We make programmable teaching kits and sell them through education dealers to schools and universities. Our customers want a small indoor quadcopter that students can program to map a room, avoid walls and deliver a small load. It flies in classrooms among furniture, so the propellers need a guard that lets the craft touch a wall. Students build it, crash it and repair it with hand tools, and dealers stock the spares. It is a middle-priced product: cost matters, but less than repair.

Our course software already runs on one computer and one scanning lidar, and both stay. The teacher must be able to stop the motors from the hand transmitter. Students prepare the load themselves, so its pick-up face is open.

We have a small works with routers, a laser, a press brake, mills, lathes and printers, an electronics assembler, and outside moulders, casters, platers and model-aircraft suppliers.

| Item | Target or limit |
|---|---|
| Volume | 300 a year |
| Load, picked up and released by command | 200 g |
| Hover without load | at least 5 min |
| Width across the sides | at most 350 mm |
| Height, standing | at most 250 mm |
| Mass ready to fly, no load | at most 1,150 g |
| Battery | 14.8 V, for the schools' chargers |
| Landing on one foot | from 100 mm, no damage |
| Lidar | 39 mm square base, M2 holes on 32 mm, 35.5 mm high, 5 V 1.7 W; free view all round |
| Computer | 100 × 62 mm, M3 holes on 94 × 56 mm, 5 V 8 W |
| Place of use | indoors, dry, 10 to 35 °C |

## Design

**What has to be lifted**

I start with mass, because it sets the rotors. A first budget from usual part masses gives 870 g. Adding up the parts and wire I end up with gives about 1.01 kg, so I size for that, and for 1.21 kg with the load.

Width limits the propeller. Five-inch propellers (127 mm) put the motors 110 mm from the centre and the craft at 344 mm across. Six-inch ones, with the same clearances to the guard and the centre tower, come to about 387 mm, which is over the limit. Four-inch ones fit easily but need about 25 % more power for the same thrust.

Hover at 9.9 N over four discs (0.0507 m²) gives an induced speed of √(9.9 / (2 × 1.2 × 0.0507)) = 9.0 m/s, so 89 W ideal. At 40 % overall efficiency that is about 225 W, or 245 W with the electronics: 17 A at 14.8 V. A 2,300 mAh pack used to 80 % then lasts 1.84 Ah / 17 A = 6.5 min. Four-inch propellers would leave 5.4 min. I take five-inch, three-blade.

The motors are bought 2205 outrunners of 2,300 rpm/V, driving directly. Loaded hover asks on average 3.0 N and about 0.036 N m of each, against 0.05 N m steady and 0.10 N m peak. The load hangs 43 mm behind the centre, which adds 2 N × 43 / (4 × 78) = 0.3 N at each rear motor. Full thrust should be near 900 g each, three times the loaded weight. Steering is by speed differences, so flight needs no other actuators. The speed controller reads the motors' back-EMF, which saves encoders.

**A frame that students can rebuild**

A single 2 mm plate with 28 mm arms would be simplest. At 8.8 N thrust and 65 mm of free arm it bends 8.8 × 65³ / (3 × 8,000 × 18.7), about 5 mm, which is too soft for a steady gyroscope. I use two 2 mm plates 9 mm apart, with the leg plates' ribs standing between them. The eight legs then serve as shear webs of the arms as well. Two bare screws at the sides are set half a turn past touching, so the plates spring onto the ribs. Under each motor a printed ASA pillar, 22 mm across, takes the pull of the motor screws.

Plates, legs, tray and guard struts are phenolic laminate, routed from the sheet our shop stocks. It insulates, which suits a frame full of soldered leads, and at 300 sets a year routing needs no dies. Woven carbon plate would be much stronger. I accept the weaker sheet and pay for it in the legs.

Each foot is a turned acetal spacer, 7 mm across and 26 mm long, between two leg plates. I estimate 60 N on a foot that lands alone from 100 mm, and 100 MPa in the leg at about 85 N. That margin is thin, needs a drop test and holds only with enough give. That foot takes by estimate a third of the fall's energy: of 1.0 J without load, which needs 2 × 330 / 60 = 11 mm of give at 60 N, and of 1.2 J with the load on, which needs 2 × 400 / 60 = 13 mm. Laminate legs that soft would break, so each pair needs a foam rubber foot under it, within the 29 mm of spare height; flat loads then need a raised plate. Still to be worked out are the foam's grade and a fixing that lets the driver past to the motor screws, the nearest of which stands 6 mm outside the foot's middle.

**Keeping blades off walls**

One ring at blade height would have to be deep to stop furniture edges, and a mesh cage costs mass and thrust. I use two flat rings, one below and one above the blades, held by nylon posts 30 mm long at the sides and 32 mm at the corners. The rings are 2 mm clear polycarbonate, 6 mm wide. Each is made of four quarters rather than one 344 mm piece, so a crash costs one small spare. Neighbouring quarters lie one sheet apart in height and lap at the side posts.

Seen from above, blade tips run 23.5 mm inside the rings, 22.25 mm inside their corner eyes and 23.75 mm from the corner posts. A guard 310 mm wide would leave 6.75 mm at the posts, and by estimate a bump of 0.5 to 0.6 m/s uses that up. Moving the guard 17 mm out lengthens the free spokes from 48 to 65 mm, which makes them at most (65 / 48)³ = 2.5 times as soft. The same bump then moves a post by at most 6.75 × √2.5 = 10.7 mm, and the blades are reached at 0.5 × 23.75 / 10.7 = 1.1 m/s, if the struts hold. The extra material weighs 6 g and costs a few seconds of hover. Each lower quarter reaches its arm tip by a spoke. Polycarbonate alone is too soft there, so a laminate strut lies under the spoke, and a printed clip packs the pair between the frame plates.

**Storeys above and below**

The lidar must see all round, so it goes on top. The pack, the heaviest part at 230 g, goes under the frame, crosswise between the legs. The heights add up: arms at 78 mm, deck 45 mm above them, bridge 57 mm above that, adapter 5 mm and lidar 35.5 mm, 220.5 mm in all. The 45 mm nylon tower posts stand 4.9 mm clear of the blade tips.

The deck is one piece of 2 mm 5052 aluminium, laser-cut, bent and anodised. It carries the computer on 22 mm posts, and two uprights fold up and back into a bridge over it. Our brake takes no blank that closes a ring across its bends, so the bridge is slit in the middle, and the lidar's printed PETG adapter bolts the halves together. A separate lidar mast would avoid the slit but adds a part and its joints.

For the load I weigh a servo gripper against a holding electromagnet. The magnet has no moving parts, weighs 16 g and holds 20 N, ten times the 2 N load. Students fit a steel plate to the load. The magnet hangs on an aluminium Z bracket with its face 4 mm above the floor. Camera and rangefinder look down from the nose of the laminate tray that holds the pack.

**Power and cables near propellers**

The pack feeds a bought four-in-one speed controller through an XT60 pair and AWG12 wire. There is no fuse in the motors' path, because one that blew in flight would drop the craft. Above the controller stand our own power board, which fuses the computer's branch and makes 5 V, and the flight controller on silicone grommets. All three share the trade's 30.5 mm hole square. Our interface board in a printed case turns the lidar's serial line into USB, and a small board under the tail switches the magnet.

Cables are the other thing a propeller can hit. The XT60 pair is tied to a tongue of the tray so that neither lead reaches a blade. The regulator's feed crosses the propellers' plane taut, tied to a tower post above and below it. Motor plugs are tied to the arms.

**Building and mending it**

Legs pass through the lower plate, and the feet set them upright before the upper plate closes on their tabs. Motors follow, then the tray from below. The speed controller is soldered while it lies open. The deck is built on the bench and comes on with four screws from below; its driver passes through 7 mm holes in the lower plate. Guard corners go on as units. Propellers and pack come last, after the motors' directions and the kill channel have been tested on a bench supply. A guard quarter or a motor comes off without opening the frame. A leg needs the upper plate lifted, which is the slowest repair.

**Check against the brief**

| Target | Verdict |
|---|---|
| 200 g load | to be tested, above all pick-up in the hover: 20 N magnet, thrust about three times loaded weight by estimate |
| 5 min hover | 6.5 min calculated, to be tested; about 5 min with load |
| Width 350 mm | met: 344 mm over the guard's side eyes |
| Height 250 mm | met: 220.5 mm, and at most 249.5 mm on the soft feet |
| Mass 1,150 g | met on paper: budget 870 g, parts and wire about 1,010 g, before the soft feet; to be weighed |
| 14.8 V pack | met: four cells |
| One-foot landing | not met on paper, for want of 13 mm of give: 60 N against about 85 N, both estimates; the magnet, 4 mm above the floor, may strike it as the legs give |
| Lidar view, computer | met: the beam passes above every other part; both patterns fit. The lidar gets about 4.8 V at its plug, to be tested |
| Touching walls | not met on paper, and to be tested: by estimate the blades stay clear up to about 1.1 m/s, but the struts' strength, at 0.5 m/s too, has to be worked out |
| Motor stop | met by a radio kill channel; pulling the XT60 isolates the pack |
| 300 a year | met: no moulds or dies for our own parts |
| Indoors, 10 to 35 °C | to be tested warm, mainly the magnet supply's limiter |
| Cost | not costed |

Weak spots remain. By estimate a corner post reaches the blades in a bump of about 1.1 m/s, and a strut may break before that, so the course software has to limit speed near walls to 0.5 m/s. Students program it, so a faster bump can still happen. The rings stop walls, not fingers: the guard is open above and 32 mm high at the corners. The kit therefore needs a fine net, which isn't among the model's parts yet: knotless polyester of 8 mm mesh, made to the room's width and height and hung from ceiling to floor between class and craft, which nobody passes until the motors are stopped. On the guard itself, a net tight enough to hold off a finger would bend the 6 mm rings into the blades. With a load on the magnet, the craft can stand only if that load is at most 4 mm thick; a taller one is picked up and let go in the hover. The deck's front corners and its tail shade part of the rotors. The pack has no protection chip, so the firmware lands the craft at 14 V, which is 3.5 V a cell.

Three things hold up release:

1. Work out at what speed the guard's struts break, and bump-test the guard.
2. Work out the soft feet, which the model below doesn't have yet, and drop-test them with the load on.
3. Add the net to the kit and the speed limit to the course software.

design.py (build123d, millimetres) builds the pieces and their assembly, and ends with product, the parts list, where each made piece names the folder of its shop programs. Its other words: bodies: what moves as one, the first standing still; joins: how the copies of a body hold; joints: a tree, each at 0 in the pose drawn; order: each copy with the way it comes from, and how far; show: about six seconds of the product at work; yearly: how many are made in a year; spec: the ratings, loads, sizes and flows of such a product; drives: what moves each axis; tools: tool points with their payload; balances: it walks, flies, swims or balances; harnesses: wires and cables with their ends, holds and runs, cut to length. Part 1 of 2:

FILE: design.py
"""Guarded teaching quadcopter with a scanning lidar. The nose is +y, the tail -y."""

import math

from build123d import *


UP = (Align.CENTER, Align.CENTER, Align.MIN)
DOWN = (Align.CENTER, Align.CENTER, Align.MAX)
SIDES = (-1, 1)
M2_HOLE, M3_HOLE = 2.4, 3.3  # stock drills
BOARD_HOLE = 3.2
SHEET = 2  # laminate, polycarbonate and aluminium alike
PCB = 1.6
RELIEF = 1.25  # radius of the relief in a routed inside corner

# Frame: two plates with the leg plates between them. Along an arm, r runs outward and t across.
ARM_ANGLES = (-45, 45, 225, 135)  # rotors 1 to 4: rear right, front right, rear left, front left
MOTOR_R = 110
MOTOR_XY = MOTOR_R * math.cos(math.radians(45))
ARM_Z = 78
FRAME_GAP = 9
UPPER_Z = ARM_Z - SHEET
GAP_Z = UPPER_Z - FRAME_GAP
LOWER_Z = GAP_Z - SHEET
BODY_HALF, BODY_FLAT = 48, 15  # the body's sides, and half their length between two arms
ARM_NECK = (98, 14)
MOTOR_PAD_D = 30
TIP_R, TIP_D = 130, 10
SIDE_SCREW_X, SIDE_LUG_D = 50, 11
MOTOR_HOLES = [(-8, 0), (8, 0), (0, -9.5), (0, 9.5)]  # motor foot 16 x 19, M3
MOTOR_OPENING = 8
SPINE = 12.4
TIE_SLOT, TIE_SLOT_W, ARM_WINDOW = (46, 73), 4, (77, 95)
LOWER_TIE_SLOT, TAIL_LIP = (TIE_SLOT[0], 92), 3
CABLE_SLOT_AT, CABLE_SLOT = 39, (17, 9)
TAIL_EYES, TAIL_EYE_Y = (-5.5, 5.5, 14), -43.5  # for the ties of the pack lead and the regulator's feed
CENTRE_WINDOW_D, DRIVER_HOLE = 30, 7
TOWER = 55
STACK = 30.5  # controller stack 30.5 x 30.5, M3
PILLAR_D, PILLAR_NOTCH = 22, 4
PILLAR_BORE, PILLAR_SPIGOT, PILLAR_PLAY = 5, 1.6, 0.3
PILLAR_KEY = (8.4, 11)  # the oblong seat in the lower plate turns the pillar's notches to the screws

# Legs
FOOT_R, FOOT_D, FOOT_L = 96, 7, 26
FOOT_Z = FOOT_D / 2
LEG_T = (FOOT_L + SHEET) / 2
LEG_ROOT = (51, 68)
RIB = (36, 92)
LEG_TABS, TAB_L = (44, 66), 8
TAB_PLAY, TAB_RELIEF = 0.15, 0.8
TAB_SLOT_W = SHEET + TAB_PLAY
LEG_SLOT, LEG_SLOT_W = [(75.5, 39), (90, 14)], (3, 2.1)  # it tapers with the leg
LEG_EYE = (71, 46.5)
RIB_SLOT, RIB_SLOT_W = (75, 88), 3

# Guard: a strut of the frame's laminate doubles each spoke. The segments of rotors 1 and 4 lie one sheet higher and lap over the other two
GUARD_R, GUARD_W, GUARD_EYE_D, SPOKE_W = 90, 6, 8.5, 8
GUARD_HALF = MOTOR_XY + GUARD_R
CORNER_R = MOTOR_R + GUARD_R
SIDE_POST, CORNER_POST = 30, 32
SPOKE_END = TIP_R - SPOKE_W / 2
CLIP_ROOF, CLIP_BACK, CLIP_HOLE = 1.5, 2, 3.6  # one clip, turned over, packs the spoke at either height
CLIP_PLAY = 0.2  # push fit of the printed slot on spoke and strut; the spoke screw closes it
SIDE_POST_Z = UPPER_Z - CLIP_ROOF
GUARD_Z = [SIDE_POST_Z - n * SHEET for n in (1, 2, 2, 1)]

# Motor 2205 and propeller 5 x 4 inch
MOTOR_D, MOTOR_FLOOR, MOTOR_RIM, MOTOR_SEAT, MOTOR_TOP = 27.9, 3, 6, 18, 32.5
TUBE_D, TUBE_TOP = 9.6, 14
BEARING, BEARING_Z = (3, 8, 4), (1.5, 10)  # 693ZZ
STATOR_D, STATOR_Z, STATOR_H, TEETH = 22, 8, 5, 12
POLES, AIR_GAP, MAGNET_H, YOKE_BORE = 14, 0.2, 6, 25.8
BELL_Z, CAP_Z, BELL_TOP = 6.4, 15.3, 17.2
PROP_D, PROP_PITCH, HUB_D, HUB_H, PROP_SHAFT = 127, 102, 13, 7.5, 5
BLADE = [(5, 7, 2.2), (14, 11, 1.6), (28, 14.5, 1.3), (42, 14, 1.1), (55, 10.5, 0.9), (PROP_D / 2 - 0.1, 4.5, 0.7)]  # radius, chord, thickness
BLADE_STEEPEST = 28
NUT_FLANGE = (11.8, 1.3)

# Board stack
STACK_POST = 8
GROMMET_D, GROMMET_NECK, GROMMET_LIP = 6, 4.2, 1
ESC_Z = ARM_Z + STACK_POST
POWER_Z = ESC_Z + PCB + STACK_POST
FC_Z = POWER_Z + PCB + STACK_POST + GROMMET_LIP
ESC_SIZE, PHASE_PITCH = 41, 3.6
PACK_TAB, PACK_TAB_END, PACK_PITCH = (18, 10), -28, 7.2  # the speed controller's tab, with the pads of pack lead and capacitor
FEED_X = 8.5  # of the small lead from the speed controller up to the power board
POWER_HALF, POWER_FLAT, POWER_REAR = 29, 15, -20  # its rear edge leaves the pack's pads open from above
FC_SIZE = 44
CAP_D, CAP_L, CAP_PITCH, CAP_Y = 10, 16, 5, -22.5  # where its leads stand on the pads
CAP_LEAD, CAP_RISE, CAP_WIRE = 4, 10, 0.6

# Deck, with its two uprights and the bridge
TOWER_POST = 45
DECK_Z = ARM_Z + TOWER_POST
DECK_TOP = DECK_Z + SHEET
DECK_HALF, UPRIGHT_W, DECK_NOSE, DECK_H, BEND_R = 57, 11, 52, 57, 2
DECK_WAIST, TAIL_HALF, TAIL_END = 45, 26, -88
UPRIGHT_HOLES = (12, 46)
BRIDGE_Y = (4, 34)
BRIDGE_TOP = DECK_Z + DECK_H
DECK_WINDOW, DECK_WINDOW_Y = (44, 46), 9  # a socket passes it to the nuts under the bridge
TIE_BAR, CABLE_WAY = (33, 5), (10, 12)  # a bar for a cable tie between two cable ways

# Computer
SBC, SBC_AT, SBC_PITCH, SBC_POST = (100, 62), (7, 14), (94, 56), 22
SBC_Z = DECK_TOP + SBC_POST
SBC_TOP = SBC_Z + PCB
PORT_X = SBC_AT[0] - SBC[0] / 2 - 2
USB_Y, USB_Z = -3, (3.8, 12.3)
USB_SHELL, USB_GRIP, USB_RELIEF = (12, 12, 4.5), (22, 15.5, 8), 8  # USB-A
TYPE_C_X = (-20, 28)  # from the board's middle; the right one takes the supply, and its plug passes the upright
# Raspberry Pi 26-pin header, counted from the right with the even pins along the edge: 2 and 4 carry 5 V, 6 ground, 8 TXD, 10 RXD
HEADER_AT, HEADER_PINS, PIN_PITCH = (34, -13), 13, 2.54
KEY_PIN = (PIN_PITCH, -PIN_PITCH / 2)  # pin 12 is clipped off, under the serial plug's blanked cavity

# Lidar and its interface case
LIDAR_Y, LIDAR_W, LIDAR_BASE_H, LIDAR_HEAD_D, LIDAR_H, LIDAR_PITCH = 11, 39, 22, 37, 35.5, 32
LIDAR_PLUG_Z, LIDAR_FOOT = 6, 5
ADAPTER_L, ADAPTER_W, ADAPTER_H, ADAPTER_PITCH = 80, 13, 5, 60
LIDAR_Z = BRIDGE_TOP + ADAPTER_H
CASE, CASE_AT, CASE_WALL, CASE_PITCH = (37, 42, 13), (7, -60), 1.6, (26, 16)
CASE_BOARD_Z, CASE_BOSS_D, CASE_BOSS_Y = 4, 5.4, 7
CASE_SPLIT = CASE_BOARD_Z + PCB + 1.6  # through the middle of the USB-C sockets
CASE_PORT_X, CASE_PORT, CASE_RECESS = 7.5, (9.8, 4), (12.8, 7.2, 0.7)  # USB-C socket, and the room of its plug's grip
CASE_BOARD = (CASE[0] - 2 * CASE_WALL - 0.8, CASE[1] - 2 * CASE_WALL - 0.5)
CASE_PLUG_Y, CASE_PLUG = 15, (11, 6)
REGULATOR, REGULATOR_AT = (38, 20, 11), (4, -27)
TAPE = (16, 10, 1)

# Under the frame
TRAY_POST = 20
TRAY_Z = LOWER_Z - TRAY_POST - SHEET
TRAY, TRAY_PITCH, TRAY_SPINE_W, TRAY_ENDS = (60, 46), (38, 56), 47, (-33, 88)
TRAY_TIES = (50, 36)  # holes for cable ties
TONGUE_END, TONGUE_W, TONGUE_NOTCH = 68, 19, 5  # the XT60's seat
BATTERY, BATTERY_EDGE, PAD = (108, 35, 32), 3, (56, 28, 2)
BATTERY_Z = TRAY_Z - PAD[2] - BATTERY[2]
STRAP_W, STRAP_T = 20, 1.2
BALANCE, BALANCE_Z, BALANCE_PITCH = (7.8, 4.1, 14.8), 13, 2.5  # JST XH 5, stowed under the strap
MAGNET_D, MAGNET_L, MAGNET_Y, MAGNET_Z = 18, 11, -43, 4
BRACKET_W, BRACKET_Y, BRACKET_WEB_Y, BRACKET_HOLE = 20, (-48, -20.5), -35, (5, -25)
SWITCH_BOARD, SWITCH_Y, SWITCH_HOLE = (34, 36), -60, (13, -46)
SWITCH_Z, BUS_PEGS = LOWER_Z - STACK_POST, (6, -11.8)
CAMERA, CAMERA_Y, CAMERA_PITCH, SENSOR_SPACER = 38, 66, 34, 5  # board camera 38 x 38, M2 on 34 x 34
RANGER, RANGER_Y, RANGER_PITCH = (26, 11), 33, 20  # a cone of 40 degrees under it stays clear of pack, strap and balance plug
RANGER_SLOT_Y = RANGER_Y + 10  # its lead's way up through the tray
SENSOR_Z = TRAY_Z - SENSOR_SPACER
RECEIVER, RECEIVER_X = (11, 18, 3.5), 24

# Plugs
MR30, MR30_HOOD, MR30_R = (7, 11.7, 5.5), 6.5, 66
XT30, XT30_R = (10, 5.2, 10.2), 83
XT60, XT60_HOOD = (11, 15.5, 8.2), 4
XT60_AT = (TONGUE_END, 0, TRAY_Z + SHEET + XT60[2] / 2)  # tied down in place of hanging free, so that neither lead reaches a propeller
TIE_W, TIE_T, TIE_SHIFT = 2.5, 1, 2
PACK_TIE_X = TONGUE_END - 7


def grid(x, y, at=(0, 0)):
    """The four corners of a hole pattern."""
    return [(at[0] + i * x / 2, at[1] + j * y / 2) for i in SIDES for j in SIDES]


def pair(x, y):
    return [(-x, y), (x, y)]


def both_halves(points):
    """A counter-clockwise outline from its right half, tail first."""
    return points + [(-x, y) for x, y in reversed(points)]


def near(shapes, points, reach=0.5):
    return [s for s in shapes if any(math.hypot(s.X - x, s.Y - y) < reach for x, y in points)]


TOWER_HOLES = grid(TOWER, TOWER)
TRAY_HOLES = grid(*TRAY_PITCH)
STACK_HOLES = grid(STACK, STACK)
SBC_HOLES = grid(*SBC_PITCH, SBC_AT)
CASE_BOSSES = grid(*CASE_PITCH, (0, CASE_BOSS_Y))
CASE_HOLES = [(CASE_AT[0] + x, CASE_AT[1] + y) for x, y in CASE_BOSSES]
SENSOR_HOLES = grid(CAMERA_PITCH, CAMERA_PITCH, (0, CAMERA_Y)) + pair(RANGER_PITCH / 2, RANGER_Y)
LIDAR_SCREWS, LIDAR_BOLTS = [pair(LIDAR_PITCH / 2, s * LIDAR_PITCH / 2) for s in SIDES]
SIDE_POSTS = [(GUARD_HALF, 0), (0, GUARD_HALF), (-GUARD_HALF, 0), (0, -GUARD_HALF)]


# ---------------------------------------------------------------- frame


def frame_plan(tie_slot, cable_slots):
    """What the two frame plates share: outline, slots, motor, spoke and side screw holes."""
    with BuildSketch() as arm:
        root = Vector(BODY_HALF, BODY_FLAT).rotate(Axis.Z, -45)
        Polygon((root.X, root.Y), (ARM_NECK[0], -ARM_NECK[1]), (MOTOR_R, -ARM_NECK[1]), (TIP_R, -TIP_D / 2), (TIP_R, TIP_D / 2),
                (MOTOR_R, ARM_NECK[1]), ARM_NECK, (root.X, -root.Y), (0, 0), align=None)
        with Locations((MOTOR_R, 0)):
            Circle(MOTOR_PAD_D / 2)
            Circle(MOTOR_OPENING / 2, mode=Mode.SUBTRACT)
            with Locations(*MOTOR_HOLES):
                Circle(M3_HOLE / 2, mode=Mode.SUBTRACT)
        with Locations((TIP_R, 0)):
            Circle(TIP_D / 2)
            Circle(M3_HOLE / 2, mode=Mode.SUBTRACT)
        with Locations(*[(sum(tie_slot) / 2, s * (SPINE + TIE_SLOT_W) / 2) for s in SIDES]):
            SlotOverall(tie_slot[1] - tie_slot[0], TIE_SLOT_W, mode=Mode.SUBTRACT)
    with BuildSketch() as plan:
        Rectangle(2 * BODY_HALF, 2 * BODY_HALF)
        chamfer(plan.vertices(), BODY_HALF - BODY_FLAT)
        for angle in ARM_ANGLES:
            add(arm.sketch, rotation=angle)
        fillet(near(plan.vertices(), grid(2 * BODY_HALF, 2 * BODY_FLAT) + grid(2 * BODY_FLAT, 2 * BODY_HALF)), 8)
        SlotCenterToCenter(2 * SIDE_SCREW_X, SIDE_LUG_D)
        Circle(CENTRE_WINDOW_D / 2, mode=Mode.SUBTRACT)
        with PolarLocations(CABLE_SLOT_AT, cable_slots, 0, 90 * cable_slots):
            SlotOverall(*CABLE_SLOT, rotation=90, mode=Mode.SUBTRACT)
        with Locations(*pair(SIDE_SCREW_X, 0)):
            Circle(M3_HOLE / 2, mode=Mode.SUBTRACT)
    return plan.sketch


def make_upper_plate():
    outline = frame_plan(TIE_SLOT, 3)
    with BuildPart() as plate:
        with BuildSketch():
            add(outline)
            with PolarLocations(sum(ARM_WINDOW) / 2, 4, 45):
                RectangleRounded(ARM_WINDOW[1] - ARM_WINDOW[0], SPINE + TIE_SLOT_W, 4, mode=Mode.SUBTRACT)
            with PolarLocations(0, 4, 45), Locations(*[(r, s * LEG_T) for r in LEG_TABS for s in SIDES]):
                Rectangle(TAB_L + TAB_PLAY, TAB_SLOT_W, mode=Mode.SUBTRACT)
                with GridLocations(TAB_L + TAB_PLAY - 2 * TAB_RELIEF, TAB_SLOT_W, 2, 2):
                    Circle(TAB_RELIEF, mode=Mode.SUBTRACT)  # the tab bears on flat ends
            with Locations(*STACK_HOLES, *TOWER_HOLES, *[(x, TAIL_EYE_Y) for x in TAIL_EYES]):
                Circle(M3_HOLE / 2, mode=Mode.SUBTRACT)
        extrude(amount=SHEET)
    return plate.part


def make_lower_plate():
    outline = frame_plan(LOWER_TIE_SLOT, 4)
    with BuildPart() as plate:
        with BuildSketch() as plan:
            add(outline)
            with Locations((0, -BODY_HALF)):
                Rectangle(BODY_HALF, 2 * TAIL_LIP)  # gives the magnet board's spacers their edge
            fillet(near(plan.vertices(), pair(BODY_FLAT + 2, -BODY_HALF - TAIL_LIP), 2), 8)
            with Locations(*pair(*SWITCH_HOLE), *TRAY_HOLES):
                Circle(M3_HOLE / 2, mode=Mode.SUBTRACT)
            with Locations(*TOWER_HOLES, *STACK_HOLES):
                Circle(DRIVER_HOLE / 2, mode=Mode.SUBTRACT)  # the screws of tower and stack, and their driver, pass here
            with PolarLocations(MOTOR_R, 4, 45):
                RectangleRounded(*PILLAR_KEY, RELIEF, mode=Mode.SUBTRACT)
            with PolarLocations(0, 4, 45), Locations(*[(sum(LEG_ROOT) / 2 + 0.5, s * LEG_T) for s in SIDES]):
                SlotCenterToCenter(LEG_ROOT[1] - LEG_ROOT[0] + 1, TAB_SLOT_W, mode=Mode.SUBTRACT)  # the legs pass at a slant
        extrude(amount=SHEET)
    return plate.part


def tapered_slot(centres, widths):
    first, last = map(Vector, centres)
    along = (last - first).normalized()
    flank = math.degrees(math.acos((widths[0] - widths[1]) / 2 / (last - first).length))
    wide = [first + along.rotate(Axis.Z, a) * widths[0] / 2 for a in (flank, 180, -flank)]
    narrow = [last + along.rotate(Axis.Z, a) * widths[1] / 2 for a in (-flank, 0, flank)]
    with BuildSketch() as slot:
        with BuildLine():
            for this, other in ((wide, narrow), (narrow, wide)):
                ThreePointArc(*this)
                Line(this[-1], other[0])
        make_face()
    return slot.sketch


def make_leg():
    """Flat: x runs outward along the arm, y is the height above the floor."""
    foot = Vector(FOOT_R, FOOT_Z)
    roots = [Vector(r, GAP_Z) for r in LEG_ROOT]
    heel, toe = [foot + ((p - foot).normalized() * FOOT_Z).rotate(Axis.Z, -s * math.degrees(math.acos(FOOT_Z / (p - foot).length))) for p, s in zip(roots, SIDES)]
    armpit = roots[1] + ((toe - roots[1]).normalized() * RELIEF).rotate(Axis.Z, 90)
    slot = tapered_slot(LEG_SLOT, LEG_SLOT_W)
    with BuildPart() as leg:
        with BuildSketch():
            with BuildLine():
                Polyline(toe, roots[1], roots[0], heel)
                RadiusArc(heel, toe, -FOOT_Z)
            make_face()
            with Locations((sum(RIB) / 2, GAP_Z + FRAME_GAP / 2)):
                RectangleRounded(RIB[1] - RIB[0], FRAME_GAP, 1)
            with Locations(*[(r, UPPER_Z) for r in LEG_TABS]):
                RectangleRounded(TAB_L, 2 * SHEET - 0.2, 0.5)
            with Locations(*[(r + s * (TAB_L / 2 + RELIEF), UPPER_Z) for r in LEG_TABS for s in SIDES], (LEG_ROOT[0] - 0.8, GAP_Z), armpit):
                Circle(RELIEF, mode=Mode.SUBTRACT)
            with Locations((sum(RIB_SLOT) / 2, GAP_Z + FRAME_GAP / 2)):
                SlotOverall(RIB_SLOT[1] - RIB_SLOT[0], RIB_SLOT_W, mode=Mode.SUBTRACT)
            add(slot, mode=Mode.SUBTRACT)
            with Locations(foot, LEG_EYE):
                Circle(M3_HOLE / 2, mode=Mode.SUBTRACT)
        extrude(amount=SHEET)
    return leg.part


def make_foot():
    with BuildPart() as foot:
        Cylinder(FOOT_D / 2, FOOT_L, align=UP)
        chamfer(foot.edges().filter_by(GeomType.CIRCLE), 0.3)
        Cylinder(M3_HOLE / 2, FOOT_L, align=UP, mode=Mode.SUBTRACT)
    return foot.part


def make_motor_pillar():
    """Takes the motor screws' pull between the two plates; each screw lies in an open notch."""
    with BuildPart() as pillar:
        with BuildSketch():
            Circle(PILLAR_D / 2)
            for hole in MOTOR_HOLES:
                SlotCenterPoint(Vector(hole) * 2, hole, PILLAR_NOTCH, mode=Mode.SUBTRACT)
        extrude(amount=FRAME_GAP)
        with BuildSketch():
            RectangleRounded(PILLAR_KEY[0] - PILLAR_PLAY, PILLAR_KEY[1] - PILLAR_PLAY, RELIEF)
        extrude(amount=-PILLAR_SPIGOT)
        chamfer(pillar.edges().group_by(Axis.Z)[0], 0.3)
        Hole(PILLAR_BORE / 2)
    return pillar.part


def make_battery_tray():
    """A cross: a driver passes its four corners on the way to the tower's screws. A tongue at the right carries the XT60."""
    with BuildPart() as tray:
        with BuildSketch() as plan:
            Rectangle(*TRAY)
            with Locations((0, sum(TRAY_ENDS) / 2)):
                Rectangle(TRAY_SPINE_W, TRAY_ENDS[1] - TRAY_ENDS[0])
            Rectangle(TONGUE_END, TONGUE_W, align=(Align.MIN, Align.CENTER))
            fillet(plan.vertices(), 3)
            with Locations(*[(PACK_TIE_X, s * (XT60[1] + TONGUE_NOTCH) / 2) for s in SIDES]):
                RectangleRounded(TONGUE_NOTCH, TONGUE_NOTCH, RELIEF, mode=Mode.SUBTRACT)  # the tie can't slide off
            with Locations(*[(0, s * (BATTERY[1] + 3) / 2) for s in SIDES]):
                SlotCenterToCenter(STRAP_W, 3, mode=Mode.SUBTRACT)  # for the strap
            with Locations((0, CAMERA_Y)):
                RectangleRounded(24, 26, 5, mode=Mode.SUBTRACT)  # lightening
            with Locations(*pair(13, 0)):
                RectangleRounded(20, 18, 5, mode=Mode.SUBTRACT)
            with Locations((0, RANGER_SLOT_Y)):
                SlotOverall(*CABLE_SLOT, mode=Mode.SUBTRACT)
            with Locations(*TRAY_HOLES, *pair(*BRACKET_HOLE), *grid(*TRAY_TIES)):
                Circle(M3_HOLE / 2, mode=Mode.SUBTRACT)
            with Locations(*SENSOR_HOLES):
                Circle(M2_HOLE / 2, mode=Mode.SUBTRACT)
        extrude(amount=SHEET)
    return tray.part


def flat_pad(length, width, thickness):
    with BuildPart() as pad:
        with BuildSketch():
            RectangleRounded(length, width, 2)
        extrude(amount=thickness)
    return pad.part


def make_battery_pad():
    return flat_pad(*PAD)


def make_magnet_bracket():
    """A Z of sheet; z = 0 is the face under the tray."""
    drop = TRAY_Z - MAGNET_Z - MAGNET_L
    back, front = BRACKET_WEB_Y, BRACKET_WEB_Y + SHEET
    with BuildPart() as bracket:
        with BuildSketch(Plane.YZ) as section:
            Polygon((BRACKET_Y[0], -drop), (front, -drop), (front, -SHEET), (BRACKET_Y[1], -SHEET), (BRACKET_Y[1], 0), (back, 0),
                    (back, SHEET - drop), (BRACKET_Y[0], SHEET - drop), align=None)
            fillet(near(section.vertices(), [(front, -drop), (back, 0)]), BEND_R + SHEET)
            fillet(near(section.vertices(), [(front, -SHEET), (back, SHEET - drop)]), BEND_R)
        extrude(amount=BRACKET_W / 2, both=True)
        corners = bracket.edges().filter_by(Axis.Z).group_by(Axis.Y)
        fillet(corners[0] + corners[-1], 3)
        with Locations(*pair(*BRACKET_HOLE), (0, MAGNET_Y)):
            Hole(M3_HOLE / 2)
    return bracket.part


# ---------------------------------------------------------------- guard


def guard_segment(spoke):
    """A quarter of a ring, from the middle of one side round the rotor to the middle of the next."""
    diagonal = Vector(1, 1).normalized()
    eyes = [(GUARD_HALF, 0), (0, GUARD_HALF), diagonal * CORNER_R]
    with BuildPart() as segment:
        with BuildSketch() as plan:
            RectangleRounded(2 * GUARD_HALF + GUARD_W, 2 * GUARD_HALF + GUARD_W, GUARD_R + GUARD_W / 2)
            RectangleRounded(2 * GUARD_HALF - GUARD_W, 2 * GUARD_HALF - GUARD_W, GUARD_R - GUARD_W / 2, mode=Mode.SUBTRACT)
            Rectangle(2 * GUARD_HALF, 2 * GUARD_HALF, align=Align.MIN, mode=Mode.INTERSECT)
            if spoke:
                with Locations(diagonal * (SPOKE_END + CORNER_R) / 2):
                    RectangleRounded(CORNER_R - SPOKE_END, SPOKE_W, 1, rotation=45)
                fork = diagonal * (CORNER_R - GUARD_W / 2)
                fillet(near(plan.vertices(), [(fork.X, fork.Y)], SPOKE_W), 5)
                with Locations(diagonal * TIP_R):
                    Circle(M3_HOLE / 2, mode=Mode.SUBTRACT)
            with Locations(*eyes):
                Circle(GUARD_EYE_D / 2)
                Circle(M3_HOLE / 2, mode=Mode.SUBTRACT)
        extrude(amount=SHEET)
    return segment.part


def make_lower_guard():
    return guard_segment(spoke=True)


def make_upper_guard():
    return guard_segment(spoke=False)


def make_guard_strut():
    """Screwed to the spoke at both ends, so that the two bend as one; x = 0 is the arm's tip."""
    span = CORNER_R - TIP_R
    with BuildPart() as strut:
        with BuildSketch() as plan:
            with Locations((span, 0)):
                Rectangle(CORNER_R - SPOKE_END, SPOKE_W, align=(Align.MAX, Align.CENTER))
                Circle(SPOKE_W / 2)
            fillet(plan.vertices().group_by(Axis.X)[0], 1)
            with Locations((0, 0), (span, 0)):
                Circle(M3_HOLE / 2, mode=Mode.SUBTRACT)
        extrude(amount=SHEET)
    return strut.part


def make_spoke_clip():
    """Pushed on spoke and strut until their ends meet its back, it lines up the holes and leads the pair in between the plates."""
    stop = SPOKE_END - TIP_R
    with BuildPart() as clip:
        with BuildSketch(Plane.XZ) as section:
            with Locations((-CLIP_BACK / 2, 0)):
                Rectangle(SPOKE_W + CLIP_BACK, FRAME_GAP)
            with Locations((stop, FRAME_GAP / 2 - CLIP_ROOF)):
                Rectangle(SPOKE_W, 2 * SHEET + CLIP_PLAY, align=(Align.MIN, Align.MAX), mode=Mode.SUBTRACT)
            chamfer(section.vertices().group_by(Axis.X)[0], 1)
            chamfer(section.vertices().group_by(Axis.X)[-1].sort_by(Axis.Y)[1:3], 0.4)
        extrude(amount=SPOKE_W / 2, both=True)
        Hole(CLIP_HOLE / 2)
    return clip.part


# ---------------------------------------------------------------- deck and what stands on it

BEND_Y = DECK_NOSE - SHEET - BEND_R  # where the deck's and the bridge's flats end
UPRIGHT_IN = DECK_HALF - UPRIGHT_W
UPRIGHT_X = DECK_HALF - UPRIGHT_W / 2


def deck_plan():
    half = [(TAIL_HALF, TAIL_END), (TAIL_HALF, -36), (DECK_WAIST, -24), (DECK_WAIST, 4), (DECK_HALF, 20), (DECK_HALF, BEND_Y), (UPRIGHT_IN, BEND_Y),
            (UPRIGHT_IN, BEND_Y - SHEET), (32, BEND_Y - SHEET), (24, 38)]
    with BuildSketch() as plan:
        Polygon(*both_halves(half), align=None)
        fillet(near(plan.vertices(), both_halves(half[:5] + half[-2:])), 5)
        with Locations((SBC_HOLES[2][0] - 6, SBC_HOLES[2][1])):
            SlotCenterToCenter(12, 10)  # lug for the computer's rear right post
        with Locations(SBC_HOLES[3]):
            Circle(4)
        with Locations((0, DECK_WINDOW_Y)):
            RectangleRounded(*DECK_WINDOW, 6, mode=Mode.SUBTRACT)
        with Locations(*pair(*TIE_BAR)), GridLocations(0, CABLE_WAY[1] + 2 * SHEET, 1, 2):
            RectangleRounded(*CABLE_WAY, 3, mode=Mode.SUBTRACT)
        with Locations(CASE_AT):
            SlotOverall(CASE[1] - 6, 16, rotation=90, mode=Mode.SUBTRACT)  # lightening
        with Locations((-TAIL_HALF + 8, CASE_AT[1] - 2)):
            SlotOverall(20, M3_HOLE, rotation=90, mode=Mode.SUBTRACT)  # spare fixings for other modules of the kit
            with GridLocations(0, 32, 1, 2):
                Circle(M3_HOLE / 2, mode=Mode.SUBTRACT)
        with Locations(*TOWER_HOLES, *SBC_HOLES):
            Circle(M3_HOLE / 2, mode=Mode.SUBTRACT)
        with Locations(*CASE_HOLES):
            Circle(M2_HOLE / 2 + 0.1, mode=Mode.SUBTRACT)
    return plan.sketch


def bridge_plan():
    half = [(42, BRIDGE_Y[0]), (DECK_HALF, 21), (DECK_HALF, BEND_Y), (UPRIGHT_IN, BEND_Y), (UPRIGHT_IN, BRIDGE_Y[1])]
    with BuildSketch() as plan:
        Polygon(*both_halves(half), align=None)
        fillet(near(plan.vertices(), both_halves(half[:2] + half[-1:])), 3)
        with Locations(*pair(ADAPTER_PITCH / 2, LIDAR_Y)):
            Circle(M3_HOLE / 2, mode=Mode.SUBTRACT)
        with Locations((0, LIDAR_Y)), Locations(*LIDAR_BOLTS):
            Circle(M2_HOLE / 2, mode=Mode.SUBTRACT)
        with Locations(*pair(TOWER / 2, TOWER / 2)):
            Circle(DRIVER_HOLE / 2, mode=Mode.SUBTRACT)  # over the tower's front screws
        with Locations((0, sum(BRIDGE_Y) / 2)):
            SlotOverall(LIDAR_W - 9, 16, mode=Mode.SUBTRACT)  # lightening
            # this shop's brake takes no blank that closes a ring across its bends: adapter and lidar splice the halves, with two bolts in each
            Rectangle(SHEET, DECK_NOSE, mode=Mode.SUBTRACT)
    return plan.sketch


def make_deck():
    floor, bridge = deck_plan(), bridge_plan()
    with BuildPart() as deck:
        with BuildSketch(*[Plane.YZ.offset(s * UPRIGHT_X) for s in SIDES]):
            with Locations((0, DECK_H / 2)):
                RectangleRounded(2 * DECK_NOSE, DECK_H, BEND_R + SHEET)
                RectangleRounded(2 * (DECK_NOSE - SHEET), DECK_H - 2 * SHEET, BEND_R, mode=Mode.SUBTRACT)
            with Locations((BEND_Y, 0)):
                Rectangle(DECK_NOSE, DECK_H, align=Align.MIN, mode=Mode.INTERSECT)
        extrude(amount=UPRIGHT_W / 2, both=True)
        with BuildSketch(Plane.XZ.offset(-DECK_NOSE)):
            with Locations(*[p for z in UPRIGHT_HOLES for p in pair(UPRIGHT_X, z)]):
                Circle(M3_HOLE / 2)
        extrude(amount=SHEET, mode=Mode.SUBTRACT)
        extrude(floor, amount=SHEET)
        extrude(Plane.XY.offset(DECK_H - SHEET) * bridge, amount=SHEET)
    return deck.part


def make_lidar_adapter():
    with BuildPart() as adapter:
        with BuildSketch() as plan:
            Rectangle(LIDAR_W + 1, LIDAR_W + 1)
            Rectangle(ADAPTER_L, ADAPTER_W)
            fillet(plan.vertices(), 2)
            Circle(LIDAR_W / 3, mode=Mode.SUBTRACT)  # lightening
        extrude(amount=ADAPTER_H)
        with Locations(*[(x, y, ADAPTER_H) for x, y in pair(ADAPTER_PITCH / 2, 0)]):
            CounterBoreHole(1.7, 3.2, 1.6)
        with Locations(*LIDAR_BOLTS):
            Hole(M2_HOLE / 2 + 0.1)
        with Locations(*LIDAR_SCREWS):
            Hole(0.9)  # pilots for the lidar's thread-forming screws
    return adapter.part


def case_shell(low, high):
    """The slice of the interface case between two heights, with its two USB-C mouths."""
    wide, long, tall = CASE
    with BuildPart() as shell:
        with BuildSketch():
            RectangleRounded(wide, long, 2)
        extrude(amount=tall)
        chamfer(shell.edges().filter_by(Plane.XY), 0.5)
        with BuildSketch(Plane.XY.offset(CASE_WALL)):
            RectangleRounded(wide - 2 * CASE_WALL, long - 2 * CASE_WALL, 0.6)
        extrude(amount=tall - 2 * CASE_WALL, mode=Mode.SUBTRACT)
        with BuildSketch(Plane.XZ.offset(long / 2)), Locations(*pair(CASE_PORT_X, CASE_SPLIT)):
            RectangleRounded(*CASE_PORT, 0.8)
        extrude(amount=-CASE_WALL, mode=Mode.SUBTRACT)
        with BuildSketch(Plane.XZ.offset(long / 2)), Locations(*pair(CASE_PORT_X, CASE_SPLIT)):
            RectangleRounded(*CASE_RECESS[:2], 0.6)
        extrude(amount=-CASE_RECESS[2], mode=Mode.SUBTRACT)
        with Locations((0, 0, low)):
            Box(2 * wide, 2 * long, high - low, align=UP, mode=Mode.INTERSECT)
    return shell.part


def make_case_base():
    shell = case_shell(0, CASE_SPLIT)
    with BuildPart() as base:
        add(shell)
        with Locations(*CASE_BOSSES):
            with Locations((0, 0, CASE_WALL)):
                Cylinder(CASE_BOSS_D / 2, CASE_BOARD_Z - CASE_WALL, align=UP)
            Hole(M2_HOLE / 2 + 0.1)
    return base.part


def make_case_lid():
    shell = case_shell(CASE_SPLIT, CASE[2])
    boss_z = CASE_BOARD_Z + PCB
    with BuildPart() as lid:
        add(shell)
        with Locations(*[(x, y, boss_z) for x, y in CASE_BOSSES]):
            Cylinder(CASE_BOSS_D / 2, CASE[2] - CASE_WALL - boss_z, align=UP)
            Cylinder(0.9, CASE[2] - 1.2 - boss_z, align=UP, mode=Mode.SUBTRACT)
        with Locations((0, CASE_PLUG_Y, CASE[2])):
            Box(*CASE_PLUG, CASE_WALL, align=DOWN, mode=Mode.SUBTRACT)  # for the lidar's plug
    return lid.part


# ---------------------------------------------------------------- the maker's boards, bare


def bare_board(size, holes, hole_d, corner=2):
    with BuildPart() as board:
        with BuildSketch():
            RectangleRounded(*size, corner)
            with Locations(*holes):
                Circle(hole_d / 2, mode=Mode.SUBTRACT)
        extrude(amount=PCB)
    return board.part


def make_power_board():
    with BuildPart() as board:
        with BuildSketch() as plan:
            Rectangle(2 * POWER_HALF, 2 * POWER_HALF)
            chamfer(plan.vertices(), POWER_HALF - POWER_FLAT)
            with Locations((0, POWER_REAR)):
                Rectangle(2 * POWER_HALF, POWER_HALF, align=(Align.CENTER, Align.MAX), mode=Mode.SUBTRACT)
            fillet(plan.vertices(), 1)
            with Locations(*STACK_HOLES):
                Circle(BOARD_HOLE / 2, mode=Mode.SUBTRACT)
        extrude(amount=PCB)
    return board.part


def make_flight_controller():
    return bare_board((FC_SIZE, FC_SIZE), STACK_HOLES, GROMMET_NECK, 5)


def make_interface_board():
    return bare_board(CASE_BOARD, CASE_BOSSES, M2_HOLE, 1)


def make_magnet_board():
    with BuildPart() as board:
        add(bare_board(SWITCH_BOARD, pair(SWITCH_HOLE[0], SWITCH_HOLE[1] - SWITCH_Y), BOARD_HOLE))
        with Locations(*pair(*BUS_PEGS)):
            Hole(1.15)  # the modular socket's pegs
    return board.part


# ---------------------------------------------------------------- bought: motor and propeller


def sleeve(outer, bore, length):
    with BuildPart() as ring:
        with BuildSketch():
            Circle(outer / 2)
            Circle(bore / 2, mode=Mode.SUBTRACT)
        extrude(amount=length)
    return ring.part


def make_motor_base():
    with BuildPart() as base:
        Cylinder(MOTOR_D / 2, MOTOR_RIM, align=UP)
        chamfer(base.edges().sort_by(Axis.Z)[0], 0.6)
        with Locations((0, 0, MOTOR_FLOOR)):
            Cylinder(YOKE_BORE / 2, MOTOR_RIM, align=UP, mode=Mode.SUBTRACT)
        with PolarLocations(9.2, 4, 45):
            Hole(2.8)
        with Locations((0, 0, 3.4)), PolarLocations(MOTOR_D / 2, 6):
            Box(4.4, 8.5, 2.8, mode=Mode.SUBTRACT)  # cooling windows; the leads leave by the inner one
        with PolarLocations(MOTOR_D / 2, 6):
            Box(2.6, 8.5, MOTOR_FLOOR, align=UP, mode=Mode.SUBTRACT)  # the floor is set back under each
        Cylinder(TUBE_D / 2, TUBE_TOP, align=UP)
        Hole(BEARING[1] / 2 - 0.6)
        Cylinder(BEARING[1] / 2, BEARING_Z[0] + BEARING[2], align=UP, mode=Mode.SUBTRACT)
        with Locations((0, 0, BEARING_Z[1])):
            Cylinder(BEARING[1] / 2, BEARING[2], align=UP, mode=Mode.SUBTRACT)
        with Locations(*MOTOR_HOLES):
            Hole(1.5)
    return base.part


def make_motor_bearing():
    bore, outer, width = BEARING
    with BuildPart() as bearing:
        with BuildSketch(Plane.XZ), Locations(((bore + outer) / 4, width / 2)):
            Rectangle((outer - bore) / 2, width)
            with GridLocations(0, width, 1, 2):
                Rectangle(1.2, 0.4, mode=Mode.SUBTRACT)  # the shields lie below the rings
        revolve(axis=Axis.Z)
    return bearing.part


def make_motor_stator():
    with BuildPart() as stator:
        with BuildSketch(Plane.XY.offset(STATOR_Z)):
            Circle(STATOR_D / 2)
            Circle(STATOR_D / 2 - 0.7, mode=Mode.SUBTRACT)
            with PolarLocations(STATOR_D / 2, TEETH, 180 / TEETH):
                Rectangle(3, 1.2, mode=Mode.SUBTRACT)
            with PolarLocations(8, TEETH):
                Rectangle(5.2, 1.5)
            Circle(TUBE_D / 2 + 1.2)
            Circle(TUBE_D / 2, mode=Mode.SUBTRACT)
        extrude(amount=STATOR_H)
    return stator.part


def make_motor_winding():
    with BuildPart() as coil:
        with BuildSketch(Plane.YZ.offset(6.4)), Locations((0, STATOR_Z + STATOR_H / 2)):
            RectangleRounded(3.3, STATOR_H + 3, 1.3)
            Rectangle(1.5, STATOR_H, mode=Mode.SUBTRACT)
        extrude(amount=3.6)
    with BuildPart() as winding:
        with BuildSketch(Plane.XY.offset(STATOR_Z - 2)):
            Circle(8)
            Circle(7, mode=Mode.SUBTRACT)  # the phases' crossovers
        extrude(amount=1)
        with PolarLocations(0, TEETH):
            add(coil.part)
    return winding.part


def make_motor_magnets():
    with BuildPart() as magnets:
        with BuildSketch(Plane.XY.offset(STATOR_Z + (STATOR_H - MAGNET_H) / 2)):
            Circle(YOKE_BORE / 2)
            Circle(STATOR_D / 2 + AIR_GAP, mode=Mode.SUBTRACT)
            with PolarLocations(YOKE_BORE / 2 - 1.2, POLES):
                Rectangle(2, 1, mode=Mode.SUBTRACT)  # fourteen poles on their bed of glue
        extrude(amount=MAGNET_H)
    return magnets.part


def make_motor_bell():
    with BuildPart() as bell:
        with BuildSketch(Plane.XZ):
            Polygon((PROP_SHAFT / 2, CAP_Z), (YOKE_BORE / 2, CAP_Z), (YOKE_BORE / 2, BELL_Z), (MOTOR_D / 2, BELL_Z), (MOTOR_D / 2, BELL_TOP - 1),
                    (MOTOR_D / 2 - 1, BELL_TOP), (HUB_D / 2 + 1, BELL_TOP), (HUB_D / 2, MOTOR_SEAT), (PROP_SHAFT / 2, MOTOR_SEAT), align=None)
            with Locations((MOTOR_D / 2, CAP_Z - 2.2)):
                Rectangle(0.4, 0.3, mode=Mode.SUBTRACT)  # seam between yoke and cap
        revolve(axis=Axis.Z)
        with BuildSketch(Plane.XY.offset(CAP_Z - 1.3)), PolarLocations(12, 6, 30):
            RectangleRounded(8, 5.5, 1.5, rotation=20)  # air windows between six slanted vanes
        extrude(amount=4, mode=Mode.SUBTRACT)
    return bell.part


def make_motor_shaft():
    journal, stud, groove = BEARING[0] / 2 - 0.02, PROP_SHAFT / 2, BEARING_Z[0] - 0.7
    with BuildPart() as shaft:
        with BuildSketch(Plane.XZ):
            Polygon((0, 0.2), (journal, 0.2), (journal, groove), (1.15, groove), (1.15, groove + 0.6), (journal, groove + 0.6), (journal, TUBE_TOP + 0.05),
                    (2, TUBE_TOP + 0.05), (stud, CAP_Z), (stud, MOTOR_TOP - 0.5), (stud - 0.5, MOTOR_TOP), (0, MOTOR_TOP), align=None)
        revolve(axis=Axis.Z)
    return shaft.part


def make_motor_clip():
    with BuildPart() as clip:  # DIN 6799 2.3
        with BuildSketch(Plane.XY.offset(BEARING_Z[0] - 0.7)):
            Circle(3)
            Circle(1.15, mode=Mode.SUBTRACT)
            Rectangle(4, 1.9, align=(Align.MIN, Align.CENTER), mode=Mode.SUBTRACT)
        extrude(amount=0.6)
    return clip.part


def make_propeller_ccw():
    with BuildPart() as blade:
        for r, chord, thick in BLADE:
            twist = min(math.degrees(math.atan(PROP_PITCH / (2 * math.pi * r))), BLADE_STEEPEST)
            lead, back, trail, face = [Vector(0, HUB_H / 2 - thick / 6) + Vector(p).rotate(Axis.Z, twist) for p in ((chord / 2, 0), (0, 0.8 * thick), (-chord / 2, 0), (0, -0.2 * thick))]
            with BuildSketch(Plane.YZ.offset(r)):
                with BuildLine():
                    ThreePointArc(lead, back, trail)
                    ThreePointArc(trail, face, lead)
                make_face()
        loft()
    with BuildPart() as propeller:
        Cylinder(HUB_D / 2, HUB_H, align=UP)
        with PolarLocations(0, 3):
            add(blade.part)
        Hole(PROP_SHAFT / 2 + 0.05)
    return propeller.part


def make_propeller_cw():
    other_hand = make_propeller_ccw()
    with BuildPart() as propeller:
        mirror(other_hand, about=Plane.XZ)
    return propeller.part


# ---------------------------------------------------------------- bought: electronics


def block(length, width, height, edge=0.3):
    with BuildPart() as body:
        Box(length, width, height, align=UP)
        fillet(body.edges(), edge)
    return body.part


def make_lidar_base():
    with BuildPart() as base:
        with BuildSketch():
            RectangleRounded(LIDAR_W, LIDAR_W, 2.5)
        extrude(amount=LIDAR_BASE_H)
        fillet(base.edges().group_by(Axis.Z)[-1], 0.6)
        with BuildSketch(Plane.XY.offset(LIDAR_BASE_H - 3)):
            Rectangle(LIDAR_W + 1, LIDAR_W + 1)
            RectangleRounded(LIDAR_W - 0.6, LIDAR_W - 0.6, 2.2, mode=Mode.SUBTRACT)
        extrude(amount=0.4, mode=Mode.SUBTRACT)  # seam under the top cover
        with Locations((0, 0, LIDAR_BASE_H)):
            Hole(12.1, 12)  # the spindle's seat
            with GridLocations(LIDAR_PITCH, LIDAR_PITCH, 2, 2):
                CounterBoreHole(M2_HOLE / 2, 2.3, LIDAR_BASE_H - LIDAR_FOOT)
        with Locations((0, -LIDAR_W / 2, LIDAR_PLUG_Z)):
            Box(7.9, 6.4, 3.8, mode=Mode.SUBTRACT)  # JST ZH 4
        with Locations(*pair(LIDAR_W / 2, 0)):
            Box(2, 14, 7, align=UP, mode=Mode.SUBTRACT)
    return base.part


def make_lidar_head():
    with BuildPart() as head:
        with Locations((0, 0, LIDAR_H)):
            Cylinder(LIDAR_HEAD_D / 2, LIDAR_H - LIDAR_BASE_H - 0.4, align=DOWN)
            fillet(head.edges().sort_by(Axis.Z)[-1], 1)
            Cylinder(12.05, LIDAR_H - LIDAR_BASE_H + 11.95, align=DOWN)
            with PolarLocations(10.5, 10):
                Box(10, 0.9, 0.6, rotation=(0, 0, 35), mode=Mode.SUBTRACT)  # swirl in the crown
        with BuildSketch(Plane.XZ.offset(-LIDAR_HEAD_D / 2)), Locations(*pair(4.5, (LIDAR_H + LIDAR_BASE_H) / 2)):
            Circle(3.2)  # laser and receiver lenses
        extrude(amount=2.5, mode=Mode.SUBTRACT)
    return head.part


def make_computer():
    with BuildPart() as board:
        add(bare_board(SBC, grid(*SBC_PITCH), BOARD_HOLE, 3))
        with Locations((-15, -25, PCB), (26, 15, PCB)), GridLocations(4.5, 4, 6, 2):
            Box(2.4, 1.4, 1, align=UP)  # small parts
        with Locations((-10, -18, PCB)), GridLocations(7, 0, 5, 1):
            Box(4, 4, 2, align=UP)  # chokes
        with Locations((38, 0, PCB)), GridLocations(10, 0, 2, 1):
            Box(3.5, 17, 1.8, align=UP)  # sockets for flat cables
        with Locations((42, 8, 0)):
            Box(14, 14, 1.8, align=DOWN)  # memory card in its holder
    return board.part


def port(size, mouth, heights):
    """A socket's can on z = 0, with its mouths (depth, width, height) at x = 0, facing -x."""
    with BuildPart() as can:
        Box(*size, align=(Align.MIN, Align.CENTER, Align.MIN))
        fillet(can.edges().filter_by(Axis.X).group_by(Axis.Z)[-1], 0.5)
        with Locations(*[(0, 0, z) for z in heights]):
            Box(*mouth, align=(Align.MIN, Align.CENTER, Align.CENTER), mode=Mode.SUBTRACT)
        with Locations(*[(size[0] / 2.5, s * size[1] / 2, z) for z in heights for s in SIDES]):
            Box(size[0] / 2.5, 0.3, size[2] / 8, mode=Mode.SUBTRACT)  # spring fingers
    return can.part


def make_pin_header():
    with BuildPart() as header:
        Box(HEADER_PINS * PIN_PITCH, 2 * PIN_PITCH, 2.5, align=UP)
        with GridLocations(PIN_PITCH, PIN_PITCH, HEADER_PINS, 2):
            Box(0.64, 0.64, 8.5, align=UP)
        with Locations((*KEY_PIN, 2.5)):
            Box(1, 1, 6, align=UP, mode=Mode.SUBTRACT)
    return header.part


def make_usb_plug():
    """The grip's front lies at x = 0; the cable leaves toward -x."""
    with BuildPart() as plug:
        Box(*USB_GRIP, align=(Align.MAX, Align.CENTER, Align.CENTER))
        chamfer(plug.edges().filter_by(Axis.Z).group_by(Axis.X)[0], 3)
        fillet(plug.edges(), 1.5)
        with Locations((-USB_GRIP[0], 0, 0)):
            Cone(3.6, 2.6, USB_RELIEF, align=UP, rotation=(0, -90, 0))
        with Locations(*[(-USB_GRIP[0] - x, 0, 0) for x in (2, 4, 6)]), GridLocations(0, 7, 1, 2):
            Box(0.8, 3, 8, mode=Mode.SUBTRACT)
        Box(*USB_SHELL, align=(Align.MIN, Align.CENTER, Align.CENTER))
    return plug.part


def make_speed_controller():
    with BuildPart() as esc:
        add(bare_board((ESC_SIZE, ESC_SIZE), STACK_HOLES, BOARD_HOLE, 4))
        with Locations((0, PACK_TAB_END + PACK_TAB[1] / 2)):
            Box(*PACK_TAB, PCB, align=UP)
        with Locations((-11, 0, PCB), (11, 0, PCB)), GridLocations(4, PHASE_PITCH, 2, 6):
            Box(3.2, 3.2, 1, align=UP)  # six transistors for each motor
        with GridLocations(12, 8, 2, 4):
            Box(4, 4, 0.9, align=DOWN)  # a controller and a gate driver for each
        with Locations((0, 0, PCB)), GridLocations(4, 3, 2, 8):
            Box(3.2, 1.6, 1.4, align=UP)
        with Locations((0, ESC_SIZE / 2 - 2.2, PCB)):
            Box(10.4, 4.4, 3.6, align=UP)
        with Locations((0, ESC_SIZE / 2, PCB + 1.7)):
            Box(9.2, 5.2, 3, mode=Mode.SUBTRACT)  # JST SH 8
    return esc.part


def make_capacitor():
    """Lies toward the tail, over the pack lead; its own leads are bent down to the pads at z = 0."""
    with BuildPart() as can:
        with Locations((0, -CAP_LEAD - CAP_L / 2, CAP_RISE)):
            Cylinder(CAP_D / 2, CAP_L, rotation=(90, 0, 0))
        fillet(can.edges().filter_by(GeomType.CIRCLE), 0.8)
        with Locations((0, -CAP_LEAD - 2.5, CAP_RISE)):
            Torus(CAP_D / 2 + 0.4, 0.8, rotation=(90, 0, 0), mode=Mode.SUBTRACT)  # crimp round the seal
        with Locations(*pair(CAP_PITCH / 2, 0)):
            Box(CAP_WIRE, CAP_WIRE, CAP_RISE, align=UP)
            Cone(1.3, CAP_WIRE, 1.2, align=UP)  # solder fillet
            with Locations((0, -CAP_LEAD / 2, CAP_RISE)):
                Box(CAP_WIRE, CAP_LEAD + CAP_WIRE, CAP_WIRE)
    return can.part


def make_camera():
    """Looks along +z; the plug enters from +x."""
    with BuildPart() as camera:
        add(bare_board((CAMERA, CAMERA), grid(CAMERA_PITCH, CAMERA_PITCH), 2.2))
        Box(16, 16, 6, align=UP)
        Cylinder(6, 15, align=UP)  # M12 lens
        with Locations((0, 0, 19)):
            Cylinder(7, 4, align=DOWN)
            Cone(2, 5.5, 1.5, align=DOWN, mode=Mode.SUBTRACT)
        with Locations((CAMERA / 2 - 2.5, 0, PCB)):
            Box(5, 8.4, 5, align=UP)
        with Locations((CAMERA / 2, 0, PCB + 2.4)):
            Box(6.2, 6.4, 4.4, mode=Mode.SUBTRACT)  # JST GH 4
    return camera.part


def make_rangefinder():
    with BuildPart() as ranger:
        add(bare_board(RANGER, pair(RANGER_PITCH / 2, 0), 2.2))
        with Locations((0, -2.5, PCB)):
            Box(5, 2.6, 1.6, align=UP)
        with Locations((0, RANGER[1] / 2 - 2.2, PCB)):
            Box(6.4, 4.4, 3.6, align=UP)
        with Locations((0, RANGER[1] / 2, PCB + 1.7)):
            Box(5.2, 5.2, 3, mode=Mode.SUBTRACT)  # JST SH 4, STEMMA QT: 1 ground, 2 supply, 3 SDA, 4 SCL
    return ranger.part


def make_magnet():
    with BuildPart() as magnet:
        Cylinder(MAGNET_D / 2, MAGNET_L, align=UP)
        chamfer(magnet.edges().filter_by(GeomType.CIRCLE), 0.4)
        with BuildSketch():
            Circle(MAGNET_D / 2 - 1.5)
            Circle(4, mode=Mode.SUBTRACT)  # the potted coil, between the poles
        extrude(amount=0.4, mode=Mode.SUBTRACT)
        with Locations((0, 0, MAGNET_L)):
            Hole(1.5, 6)
    return magnet.part


def make_battery_strap():
    """Round pack, tray and balance plug."""
    high, side = TRAY_Z + SHEET - BATTERY_Z, BATTERY[1] / 2
    with BuildPart() as strap:
        with BuildSketch(Plane.YZ) as loop:
            Polygon((-side, 0), (side - BATTERY_EDGE / 2, 0), *[(side + BALANCE[1], BALANCE_Z + s * BALANCE[2] / 2) for s in SIDES],
                    (side, BATTERY[2]), (side, high), (-side, high), align=None)
            inside = fillet(loop.vertices().group_by(Axis.Y)[0], BATTERY_EDGE)
            offset(amount=STRAP_T)
            add(inside, mode=Mode.SUBTRACT)
            with Locations((0, -1.5 * STRAP_T)):
                Rectangle(BATTERY[1] - 3 * BATTERY_EDGE, STRAP_T)  # the hook-and-loop lap
        extrude(amount=STRAP_W / 2, both=True)
    return strap.part


def make_balance_plug():
    """The wires enter at x = 0; the contacts face -x."""
    with BuildPart() as plug:
        Box(*BALANCE, align=(Align.MAX, Align.MIN, Align.CENTER))
        with BuildSketch(Plane.YZ.offset(-BALANCE[0])), Locations((BALANCE[1] / 2, 0)), GridLocations(0, BALANCE_PITCH, 1, 5):
            Rectangle(1, 1)
        extrude(amount=5, mode=Mode.SUBTRACT)
    return plug.part


def plug_half(size, poles, male):
    """Half of a bullet plug pair, from the mating face x = 0 toward +x. poles: the contacts' (y, z)."""
    with BuildPart() as half:
        Box(*size, align=(Align.MIN, Align.CENTER, Align.CENTER))
        fillet(half.edges().filter_by(Axis.X), 1.2)
        with BuildSketch(Plane.YZ), Locations(*poles):
            Circle(min(size[1:]) / 4.5)
        extrude(amount=-5 if male else 5.2, mode=Mode.ADD if male else Mode.SUBTRACT)
    return half.part


def plug_hood(size, length):
    with BuildPart() as hood:
        with BuildSketch(Plane.YZ):
            RectangleRounded(*size[1:], 1.2)
        extrude(amount=length)
        chamfer(hood.edges().group_by(Axis.X)[-1], 0.8)
    return hood.part


def cable_tie(plug, bar=SPINE):
    """Closed round a bar of the frame (z = -SHEET to 0) and the plug that lies on it."""
    _, wide, high = plug
    with BuildPart() as tie:
        with BuildSketch(Plane.YZ):
            inside = Polygon(*both_halves([(bar / 2, -SHEET), (bar / 2, 0), (wide / 2, high)]), align=None)
            offset(amount=TIE_T)
            add(inside, mode=Mode.SUBTRACT)
        extrude(amount=TIE_W / 2, both=True)
        with Locations((0, 0, -SHEET - TIE_T / 2)):
            Box(4.4, 4, 3, align=DOWN)  # the ratchet head
    return tie.part


def make_grommet():
    with BuildPart() as grommet:
        with BuildSketch(Plane.XZ):
            with Locations((1.5, -GROMMET_LIP)):
                Rectangle(GROMMET_D / 2 - 1.5, PCB + 2 * GROMMET_LIP, align=Align.MIN)
            with Locations((GROMMET_NECK / 2, 0)):
                Rectangle(GROMMET_D, PCB, align=Align.MIN, mode=Mode.SUBTRACT)
        revolve(axis=Axis.Z)
    return grommet.part

# ---------------------------------------------------------------- bought: fasteners

PAN_HEADS = {2: (4, 1.6), 2.2: (4.2, 1.8), 3: (5.6, 2.4)}  # ISO 7045
STUD, POST_AF = 8, 5.5


def pan_screw(d, length):
    across, high = PAN_HEADS[d]
    with BuildPart() as screw:
        Cylinder(across / 2, high, align=UP)
        fillet(screw.edges().sort_by(Axis.Z)[-1], 0.55 * high)
        with Locations((0, 0, high)), PolarLocations(0, 2, 0, 180):
            Box(0.5 * across, 0.2 * d, high, mode=Mode.SUBTRACT)
        Cylinder(d / 2, length, align=DOWN)
        chamfer(screw.edges().sort_by(Axis.Z)[0], 0.12 * d)
    return screw.part


def cap_screw(length):
    """ISO 4762 M3."""
    with BuildPart() as screw:
        Cylinder(2.75, 3, align=UP)
        chamfer(screw.edges().sort_by(Axis.Z)[-1], 0.3)
        with BuildSketch(Plane.XY.offset(3)):
            RegularPolygon(1.25, 6, major_radius=False)
        extrude(amount=-1.65, mode=Mode.SUBTRACT)
        Cylinder(1.5, length, align=DOWN)
        chamfer(screw.edges().sort_by(Axis.Z)[0], 0.36)
    return screw.part


def hexagon(af, high):
    with BuildPart() as bar:
        Cylinder(0.58 * af, high, align=UP)
        chamfer(bar.edges().filter_by(GeomType.CIRCLE), 0.06 * af)
        with BuildSketch():
            RegularPolygon(af / 2, 6, major_radius=False)
        extrude(amount=high, mode=Mode.INTERSECT)
    return bar.part


def nut(d, af, high, collar):
    """ISO 10511, with a nylon insert."""
    body = hexagon(af, high)
    with BuildPart() as piece:
        add(body)
        Cylinder(0.47 * af, high + collar, align=UP)
        fillet(piece.edges().sort_by(Axis.Z)[-1], 0.08 * af)
        Hole(d / 2)
    return piece.part


def plain_nut(d, af, high):
    """ISO 4032."""
    body = hexagon(af, high)
    with BuildPart() as piece:
        add(body)
        Hole(d / 2)
    return piece.part


def make_propeller_nut():
    body = nut(PROP_SHAFT, 8, 4.7, 1.5)
    with BuildPart() as piece:
        Cylinder(NUT_FLANGE[0] / 2, NUT_FLANGE[1], align=UP)
        chamfer(piece.edges().sort_by(Axis.Z)[-1], 0.6)
        add(body)
        Hole(PROP_SHAFT / 2)
    return piece.part


def thread_depth(length, male):
    return min(8, length - 1 if male else length / 2)


def standoff(length, male=False):
    body, depth = hexagon(POST_AF, length), thread_depth(length, male)
    with BuildPart() as post:
        add(body)
        with Locations((0, 0, length)):
            Cylinder(1.5, depth, align=DOWN, mode=Mode.SUBTRACT)
        if male:
            Cylinder(1.5, STUD, align=DOWN)
        else:
            Cylinder(1.5, depth, align=UP, mode=Mode.SUBTRACT)
    return post.part


# ---------------------------------------------------------------- assembly

FLIP = Rot(0, 180, 0)
ARMS = [Rot(0, 0, angle) for angle in ARM_ANGLES]
MOTORS = [arm * Pos(MOTOR_R, 0, ARM_Z) for arm in ARMS]
CLOCKWISE, ANTICLOCKWISE = (0, 3), (1, 2)
BLADE_ANGLES = (-33, 20, 35, 58)
SBC_NOSE = SBC_AT[1] + SBC[1] / 2 + 1

if __name__ == "__main__":
    leg, foot, pillar = make_leg(), make_foot(), make_motor_pillar()
    lower_guard, upper_guard, strut, clip = make_lower_guard(), make_upper_guard(), make_guard_strut(), make_spoke_clip()
    motor_base, motor_bearing, motor_stator, motor_winding = make_motor_base(), make_motor_bearing(), make_motor_stator(), make_motor_winding()
    motor_magnets, motor_bell, motor_shaft, motor_clip = make_motor_magnets(), make_motor_bell(), make_motor_shaft(), make_motor_clip()
    propeller_cw, propeller_ccw, grommet, tape = make_propeller_cw(), make_propeller_ccw(), make_grommet(), flat_pad(*TAPE)
    m3 = {length: pan_screw(3, length) for length in (6, 8, 10, 35)}
    cap = {length: cap_screw(length) for length in (16, 18)}
    m2, tapping = {length: pan_screw(2, length) for length in (12, 16)}, {length: pan_screw(2.2, length) for length in (9.5, 13)}
    locknut, small_nut, nylon_nut, prop_nut = nut(3, 5.5, 2.4, 1.6), nut(2, 4, 1.6, 0.6), plain_nut(3, 5.5, 2.4), make_propeller_nut()
    post = {length: standoff(length) for length in (TRAY_POST, SBC_POST, SIDE_POST, CORNER_POST, TOWER_POST)}
    stack_post = standoff(STACK_POST, male=True)
    tail_spacer, sensor_spacer = sleeve(6, 3.2, STACK_POST), sleeve(4, 2.2, SENSOR_SPACER)
    mr30 = [plug_half(MR30, [(y, 0) for y in (-3.5, 0, 3.5)], male) for male in (True, False)]
    xt30 = [plug_half(XT30, [(0, -2.5), (0, 2.5)], male) for male in (True, False)]
    xt60 = [plug_half(XT60, pair(3.6, 0), male) for male in (True, False)]
    mr30_hood, xt60_hood, arm_tie = plug_hood(MR30, MR30_HOOD), plug_hood(XT60, XT60_HOOD), cable_tie(MR30)
    usb_plug, usb_c, memory = make_usb_plug(), port((7.4, 9, 3.3), (6.5, 8.3, 2.5), [1.65]), block(14, 10, 1)

    about = Rot(0, 0, 180)
    feet = [arm * Pos(FOOT_R, 0, FOOT_Z) * Rot(-90, 0, 0) for arm in ARMS]
    tips = [arm * Pos(TIP_R, 0, 0) for arm in ARMS]
    corners = [arm * Pos(CORNER_R, 0, z) * Rot(0, 0, 30) for arm, z in zip(ARMS, GUARD_Z)]
    hubs = [motor * Pos(0, 0, MOTOR_SEAT) * Rot(0, 0, angle) for motor, angle in zip(MOTORS, BLADE_ANGLES)]
    phase_plugs = [arm * Pos(MR30_R, 0, ARM_Z + MR30[2] / 2) for arm in ARMS]
    branch_plug = ARMS[0] * Pos(XT30_R, 0, LOWER_Z - XT30[2] / 2)
    pack_plug = Pos(XT60_AT)

    assembly = Compound(children=[
        Pos(0, 0, LOWER_Z) * make_lower_plate(),  # Lower plate-1
        Pos(0, 0, UPPER_Z) * make_upper_plate(),  # Upper plate-1
        *[arm * Pos(0, s * LEG_T + SHEET / 2, 0) * Rot(90, 0, 0) * leg for arm in ARMS for s in SIDES],  # Leg
        *[place * Pos(0, 0, -FOOT_L / 2) * foot for place in feet],  # Foot
        *[place * Pos(0, 0, FOOT_L / 2 + SHEET) * m3[35] for place in feet],  # Foot screw
        *[place * FLIP * Pos(0, 0, FOOT_L / 2 + SHEET) * locknut for place in feet],  # Foot nut
        *[arm * Pos(MOTOR_R, 0, GAP_Z) * pillar for arm in ARMS],  # Motor pillar
        # the two frame screws stand bare between the plates: their lock nuts are set half a turn past touching, which springs the plates onto the legs' ribs
        *[Pos(x, y, ARM_Z) * cap[18] for x, y in pair(SIDE_SCREW_X, 0)],  # Frame screw
        *[Pos(x, y, LOWER_Z) * FLIP * locknut for x, y in pair(SIDE_SCREW_X, 0)],  # Frame nut

        *[place * motor_base for place in MOTORS],  # Motor base
        *[place * Pos(0, 0, z) * motor_bearing for place in MOTORS for z in BEARING_Z],  # Motor bearing
        *[place * motor_stator for place in MOTORS],  # Motor stator
        *[place * motor_winding for place in MOTORS],  # Motor winding
        *[place * motor_magnets for place in MOTORS],  # Motor magnets
        *[place * motor_bell for place in MOTORS],  # Motor bell
        *[place * motor_shaft for place in MOTORS],  # Motor shaft
        *[place * motor_clip for place in MOTORS],  # Motor clip
        *[arm * Pos(MOTOR_R + r, t, LOWER_Z) * FLIP * cap[16] for arm in ARMS for r, t in MOTOR_HOLES],  # Motor screw
        *[hubs[n] * propeller_cw for n in CLOCKWISE],  # Propeller CW
        *[hubs[n] * propeller_ccw for n in ANTICLOCKWISE],  # Propeller CCW
        *[hubs[n] * Pos(0, 0, HUB_H) * prop_nut for n in CLOCKWISE],  # Bright propeller nut
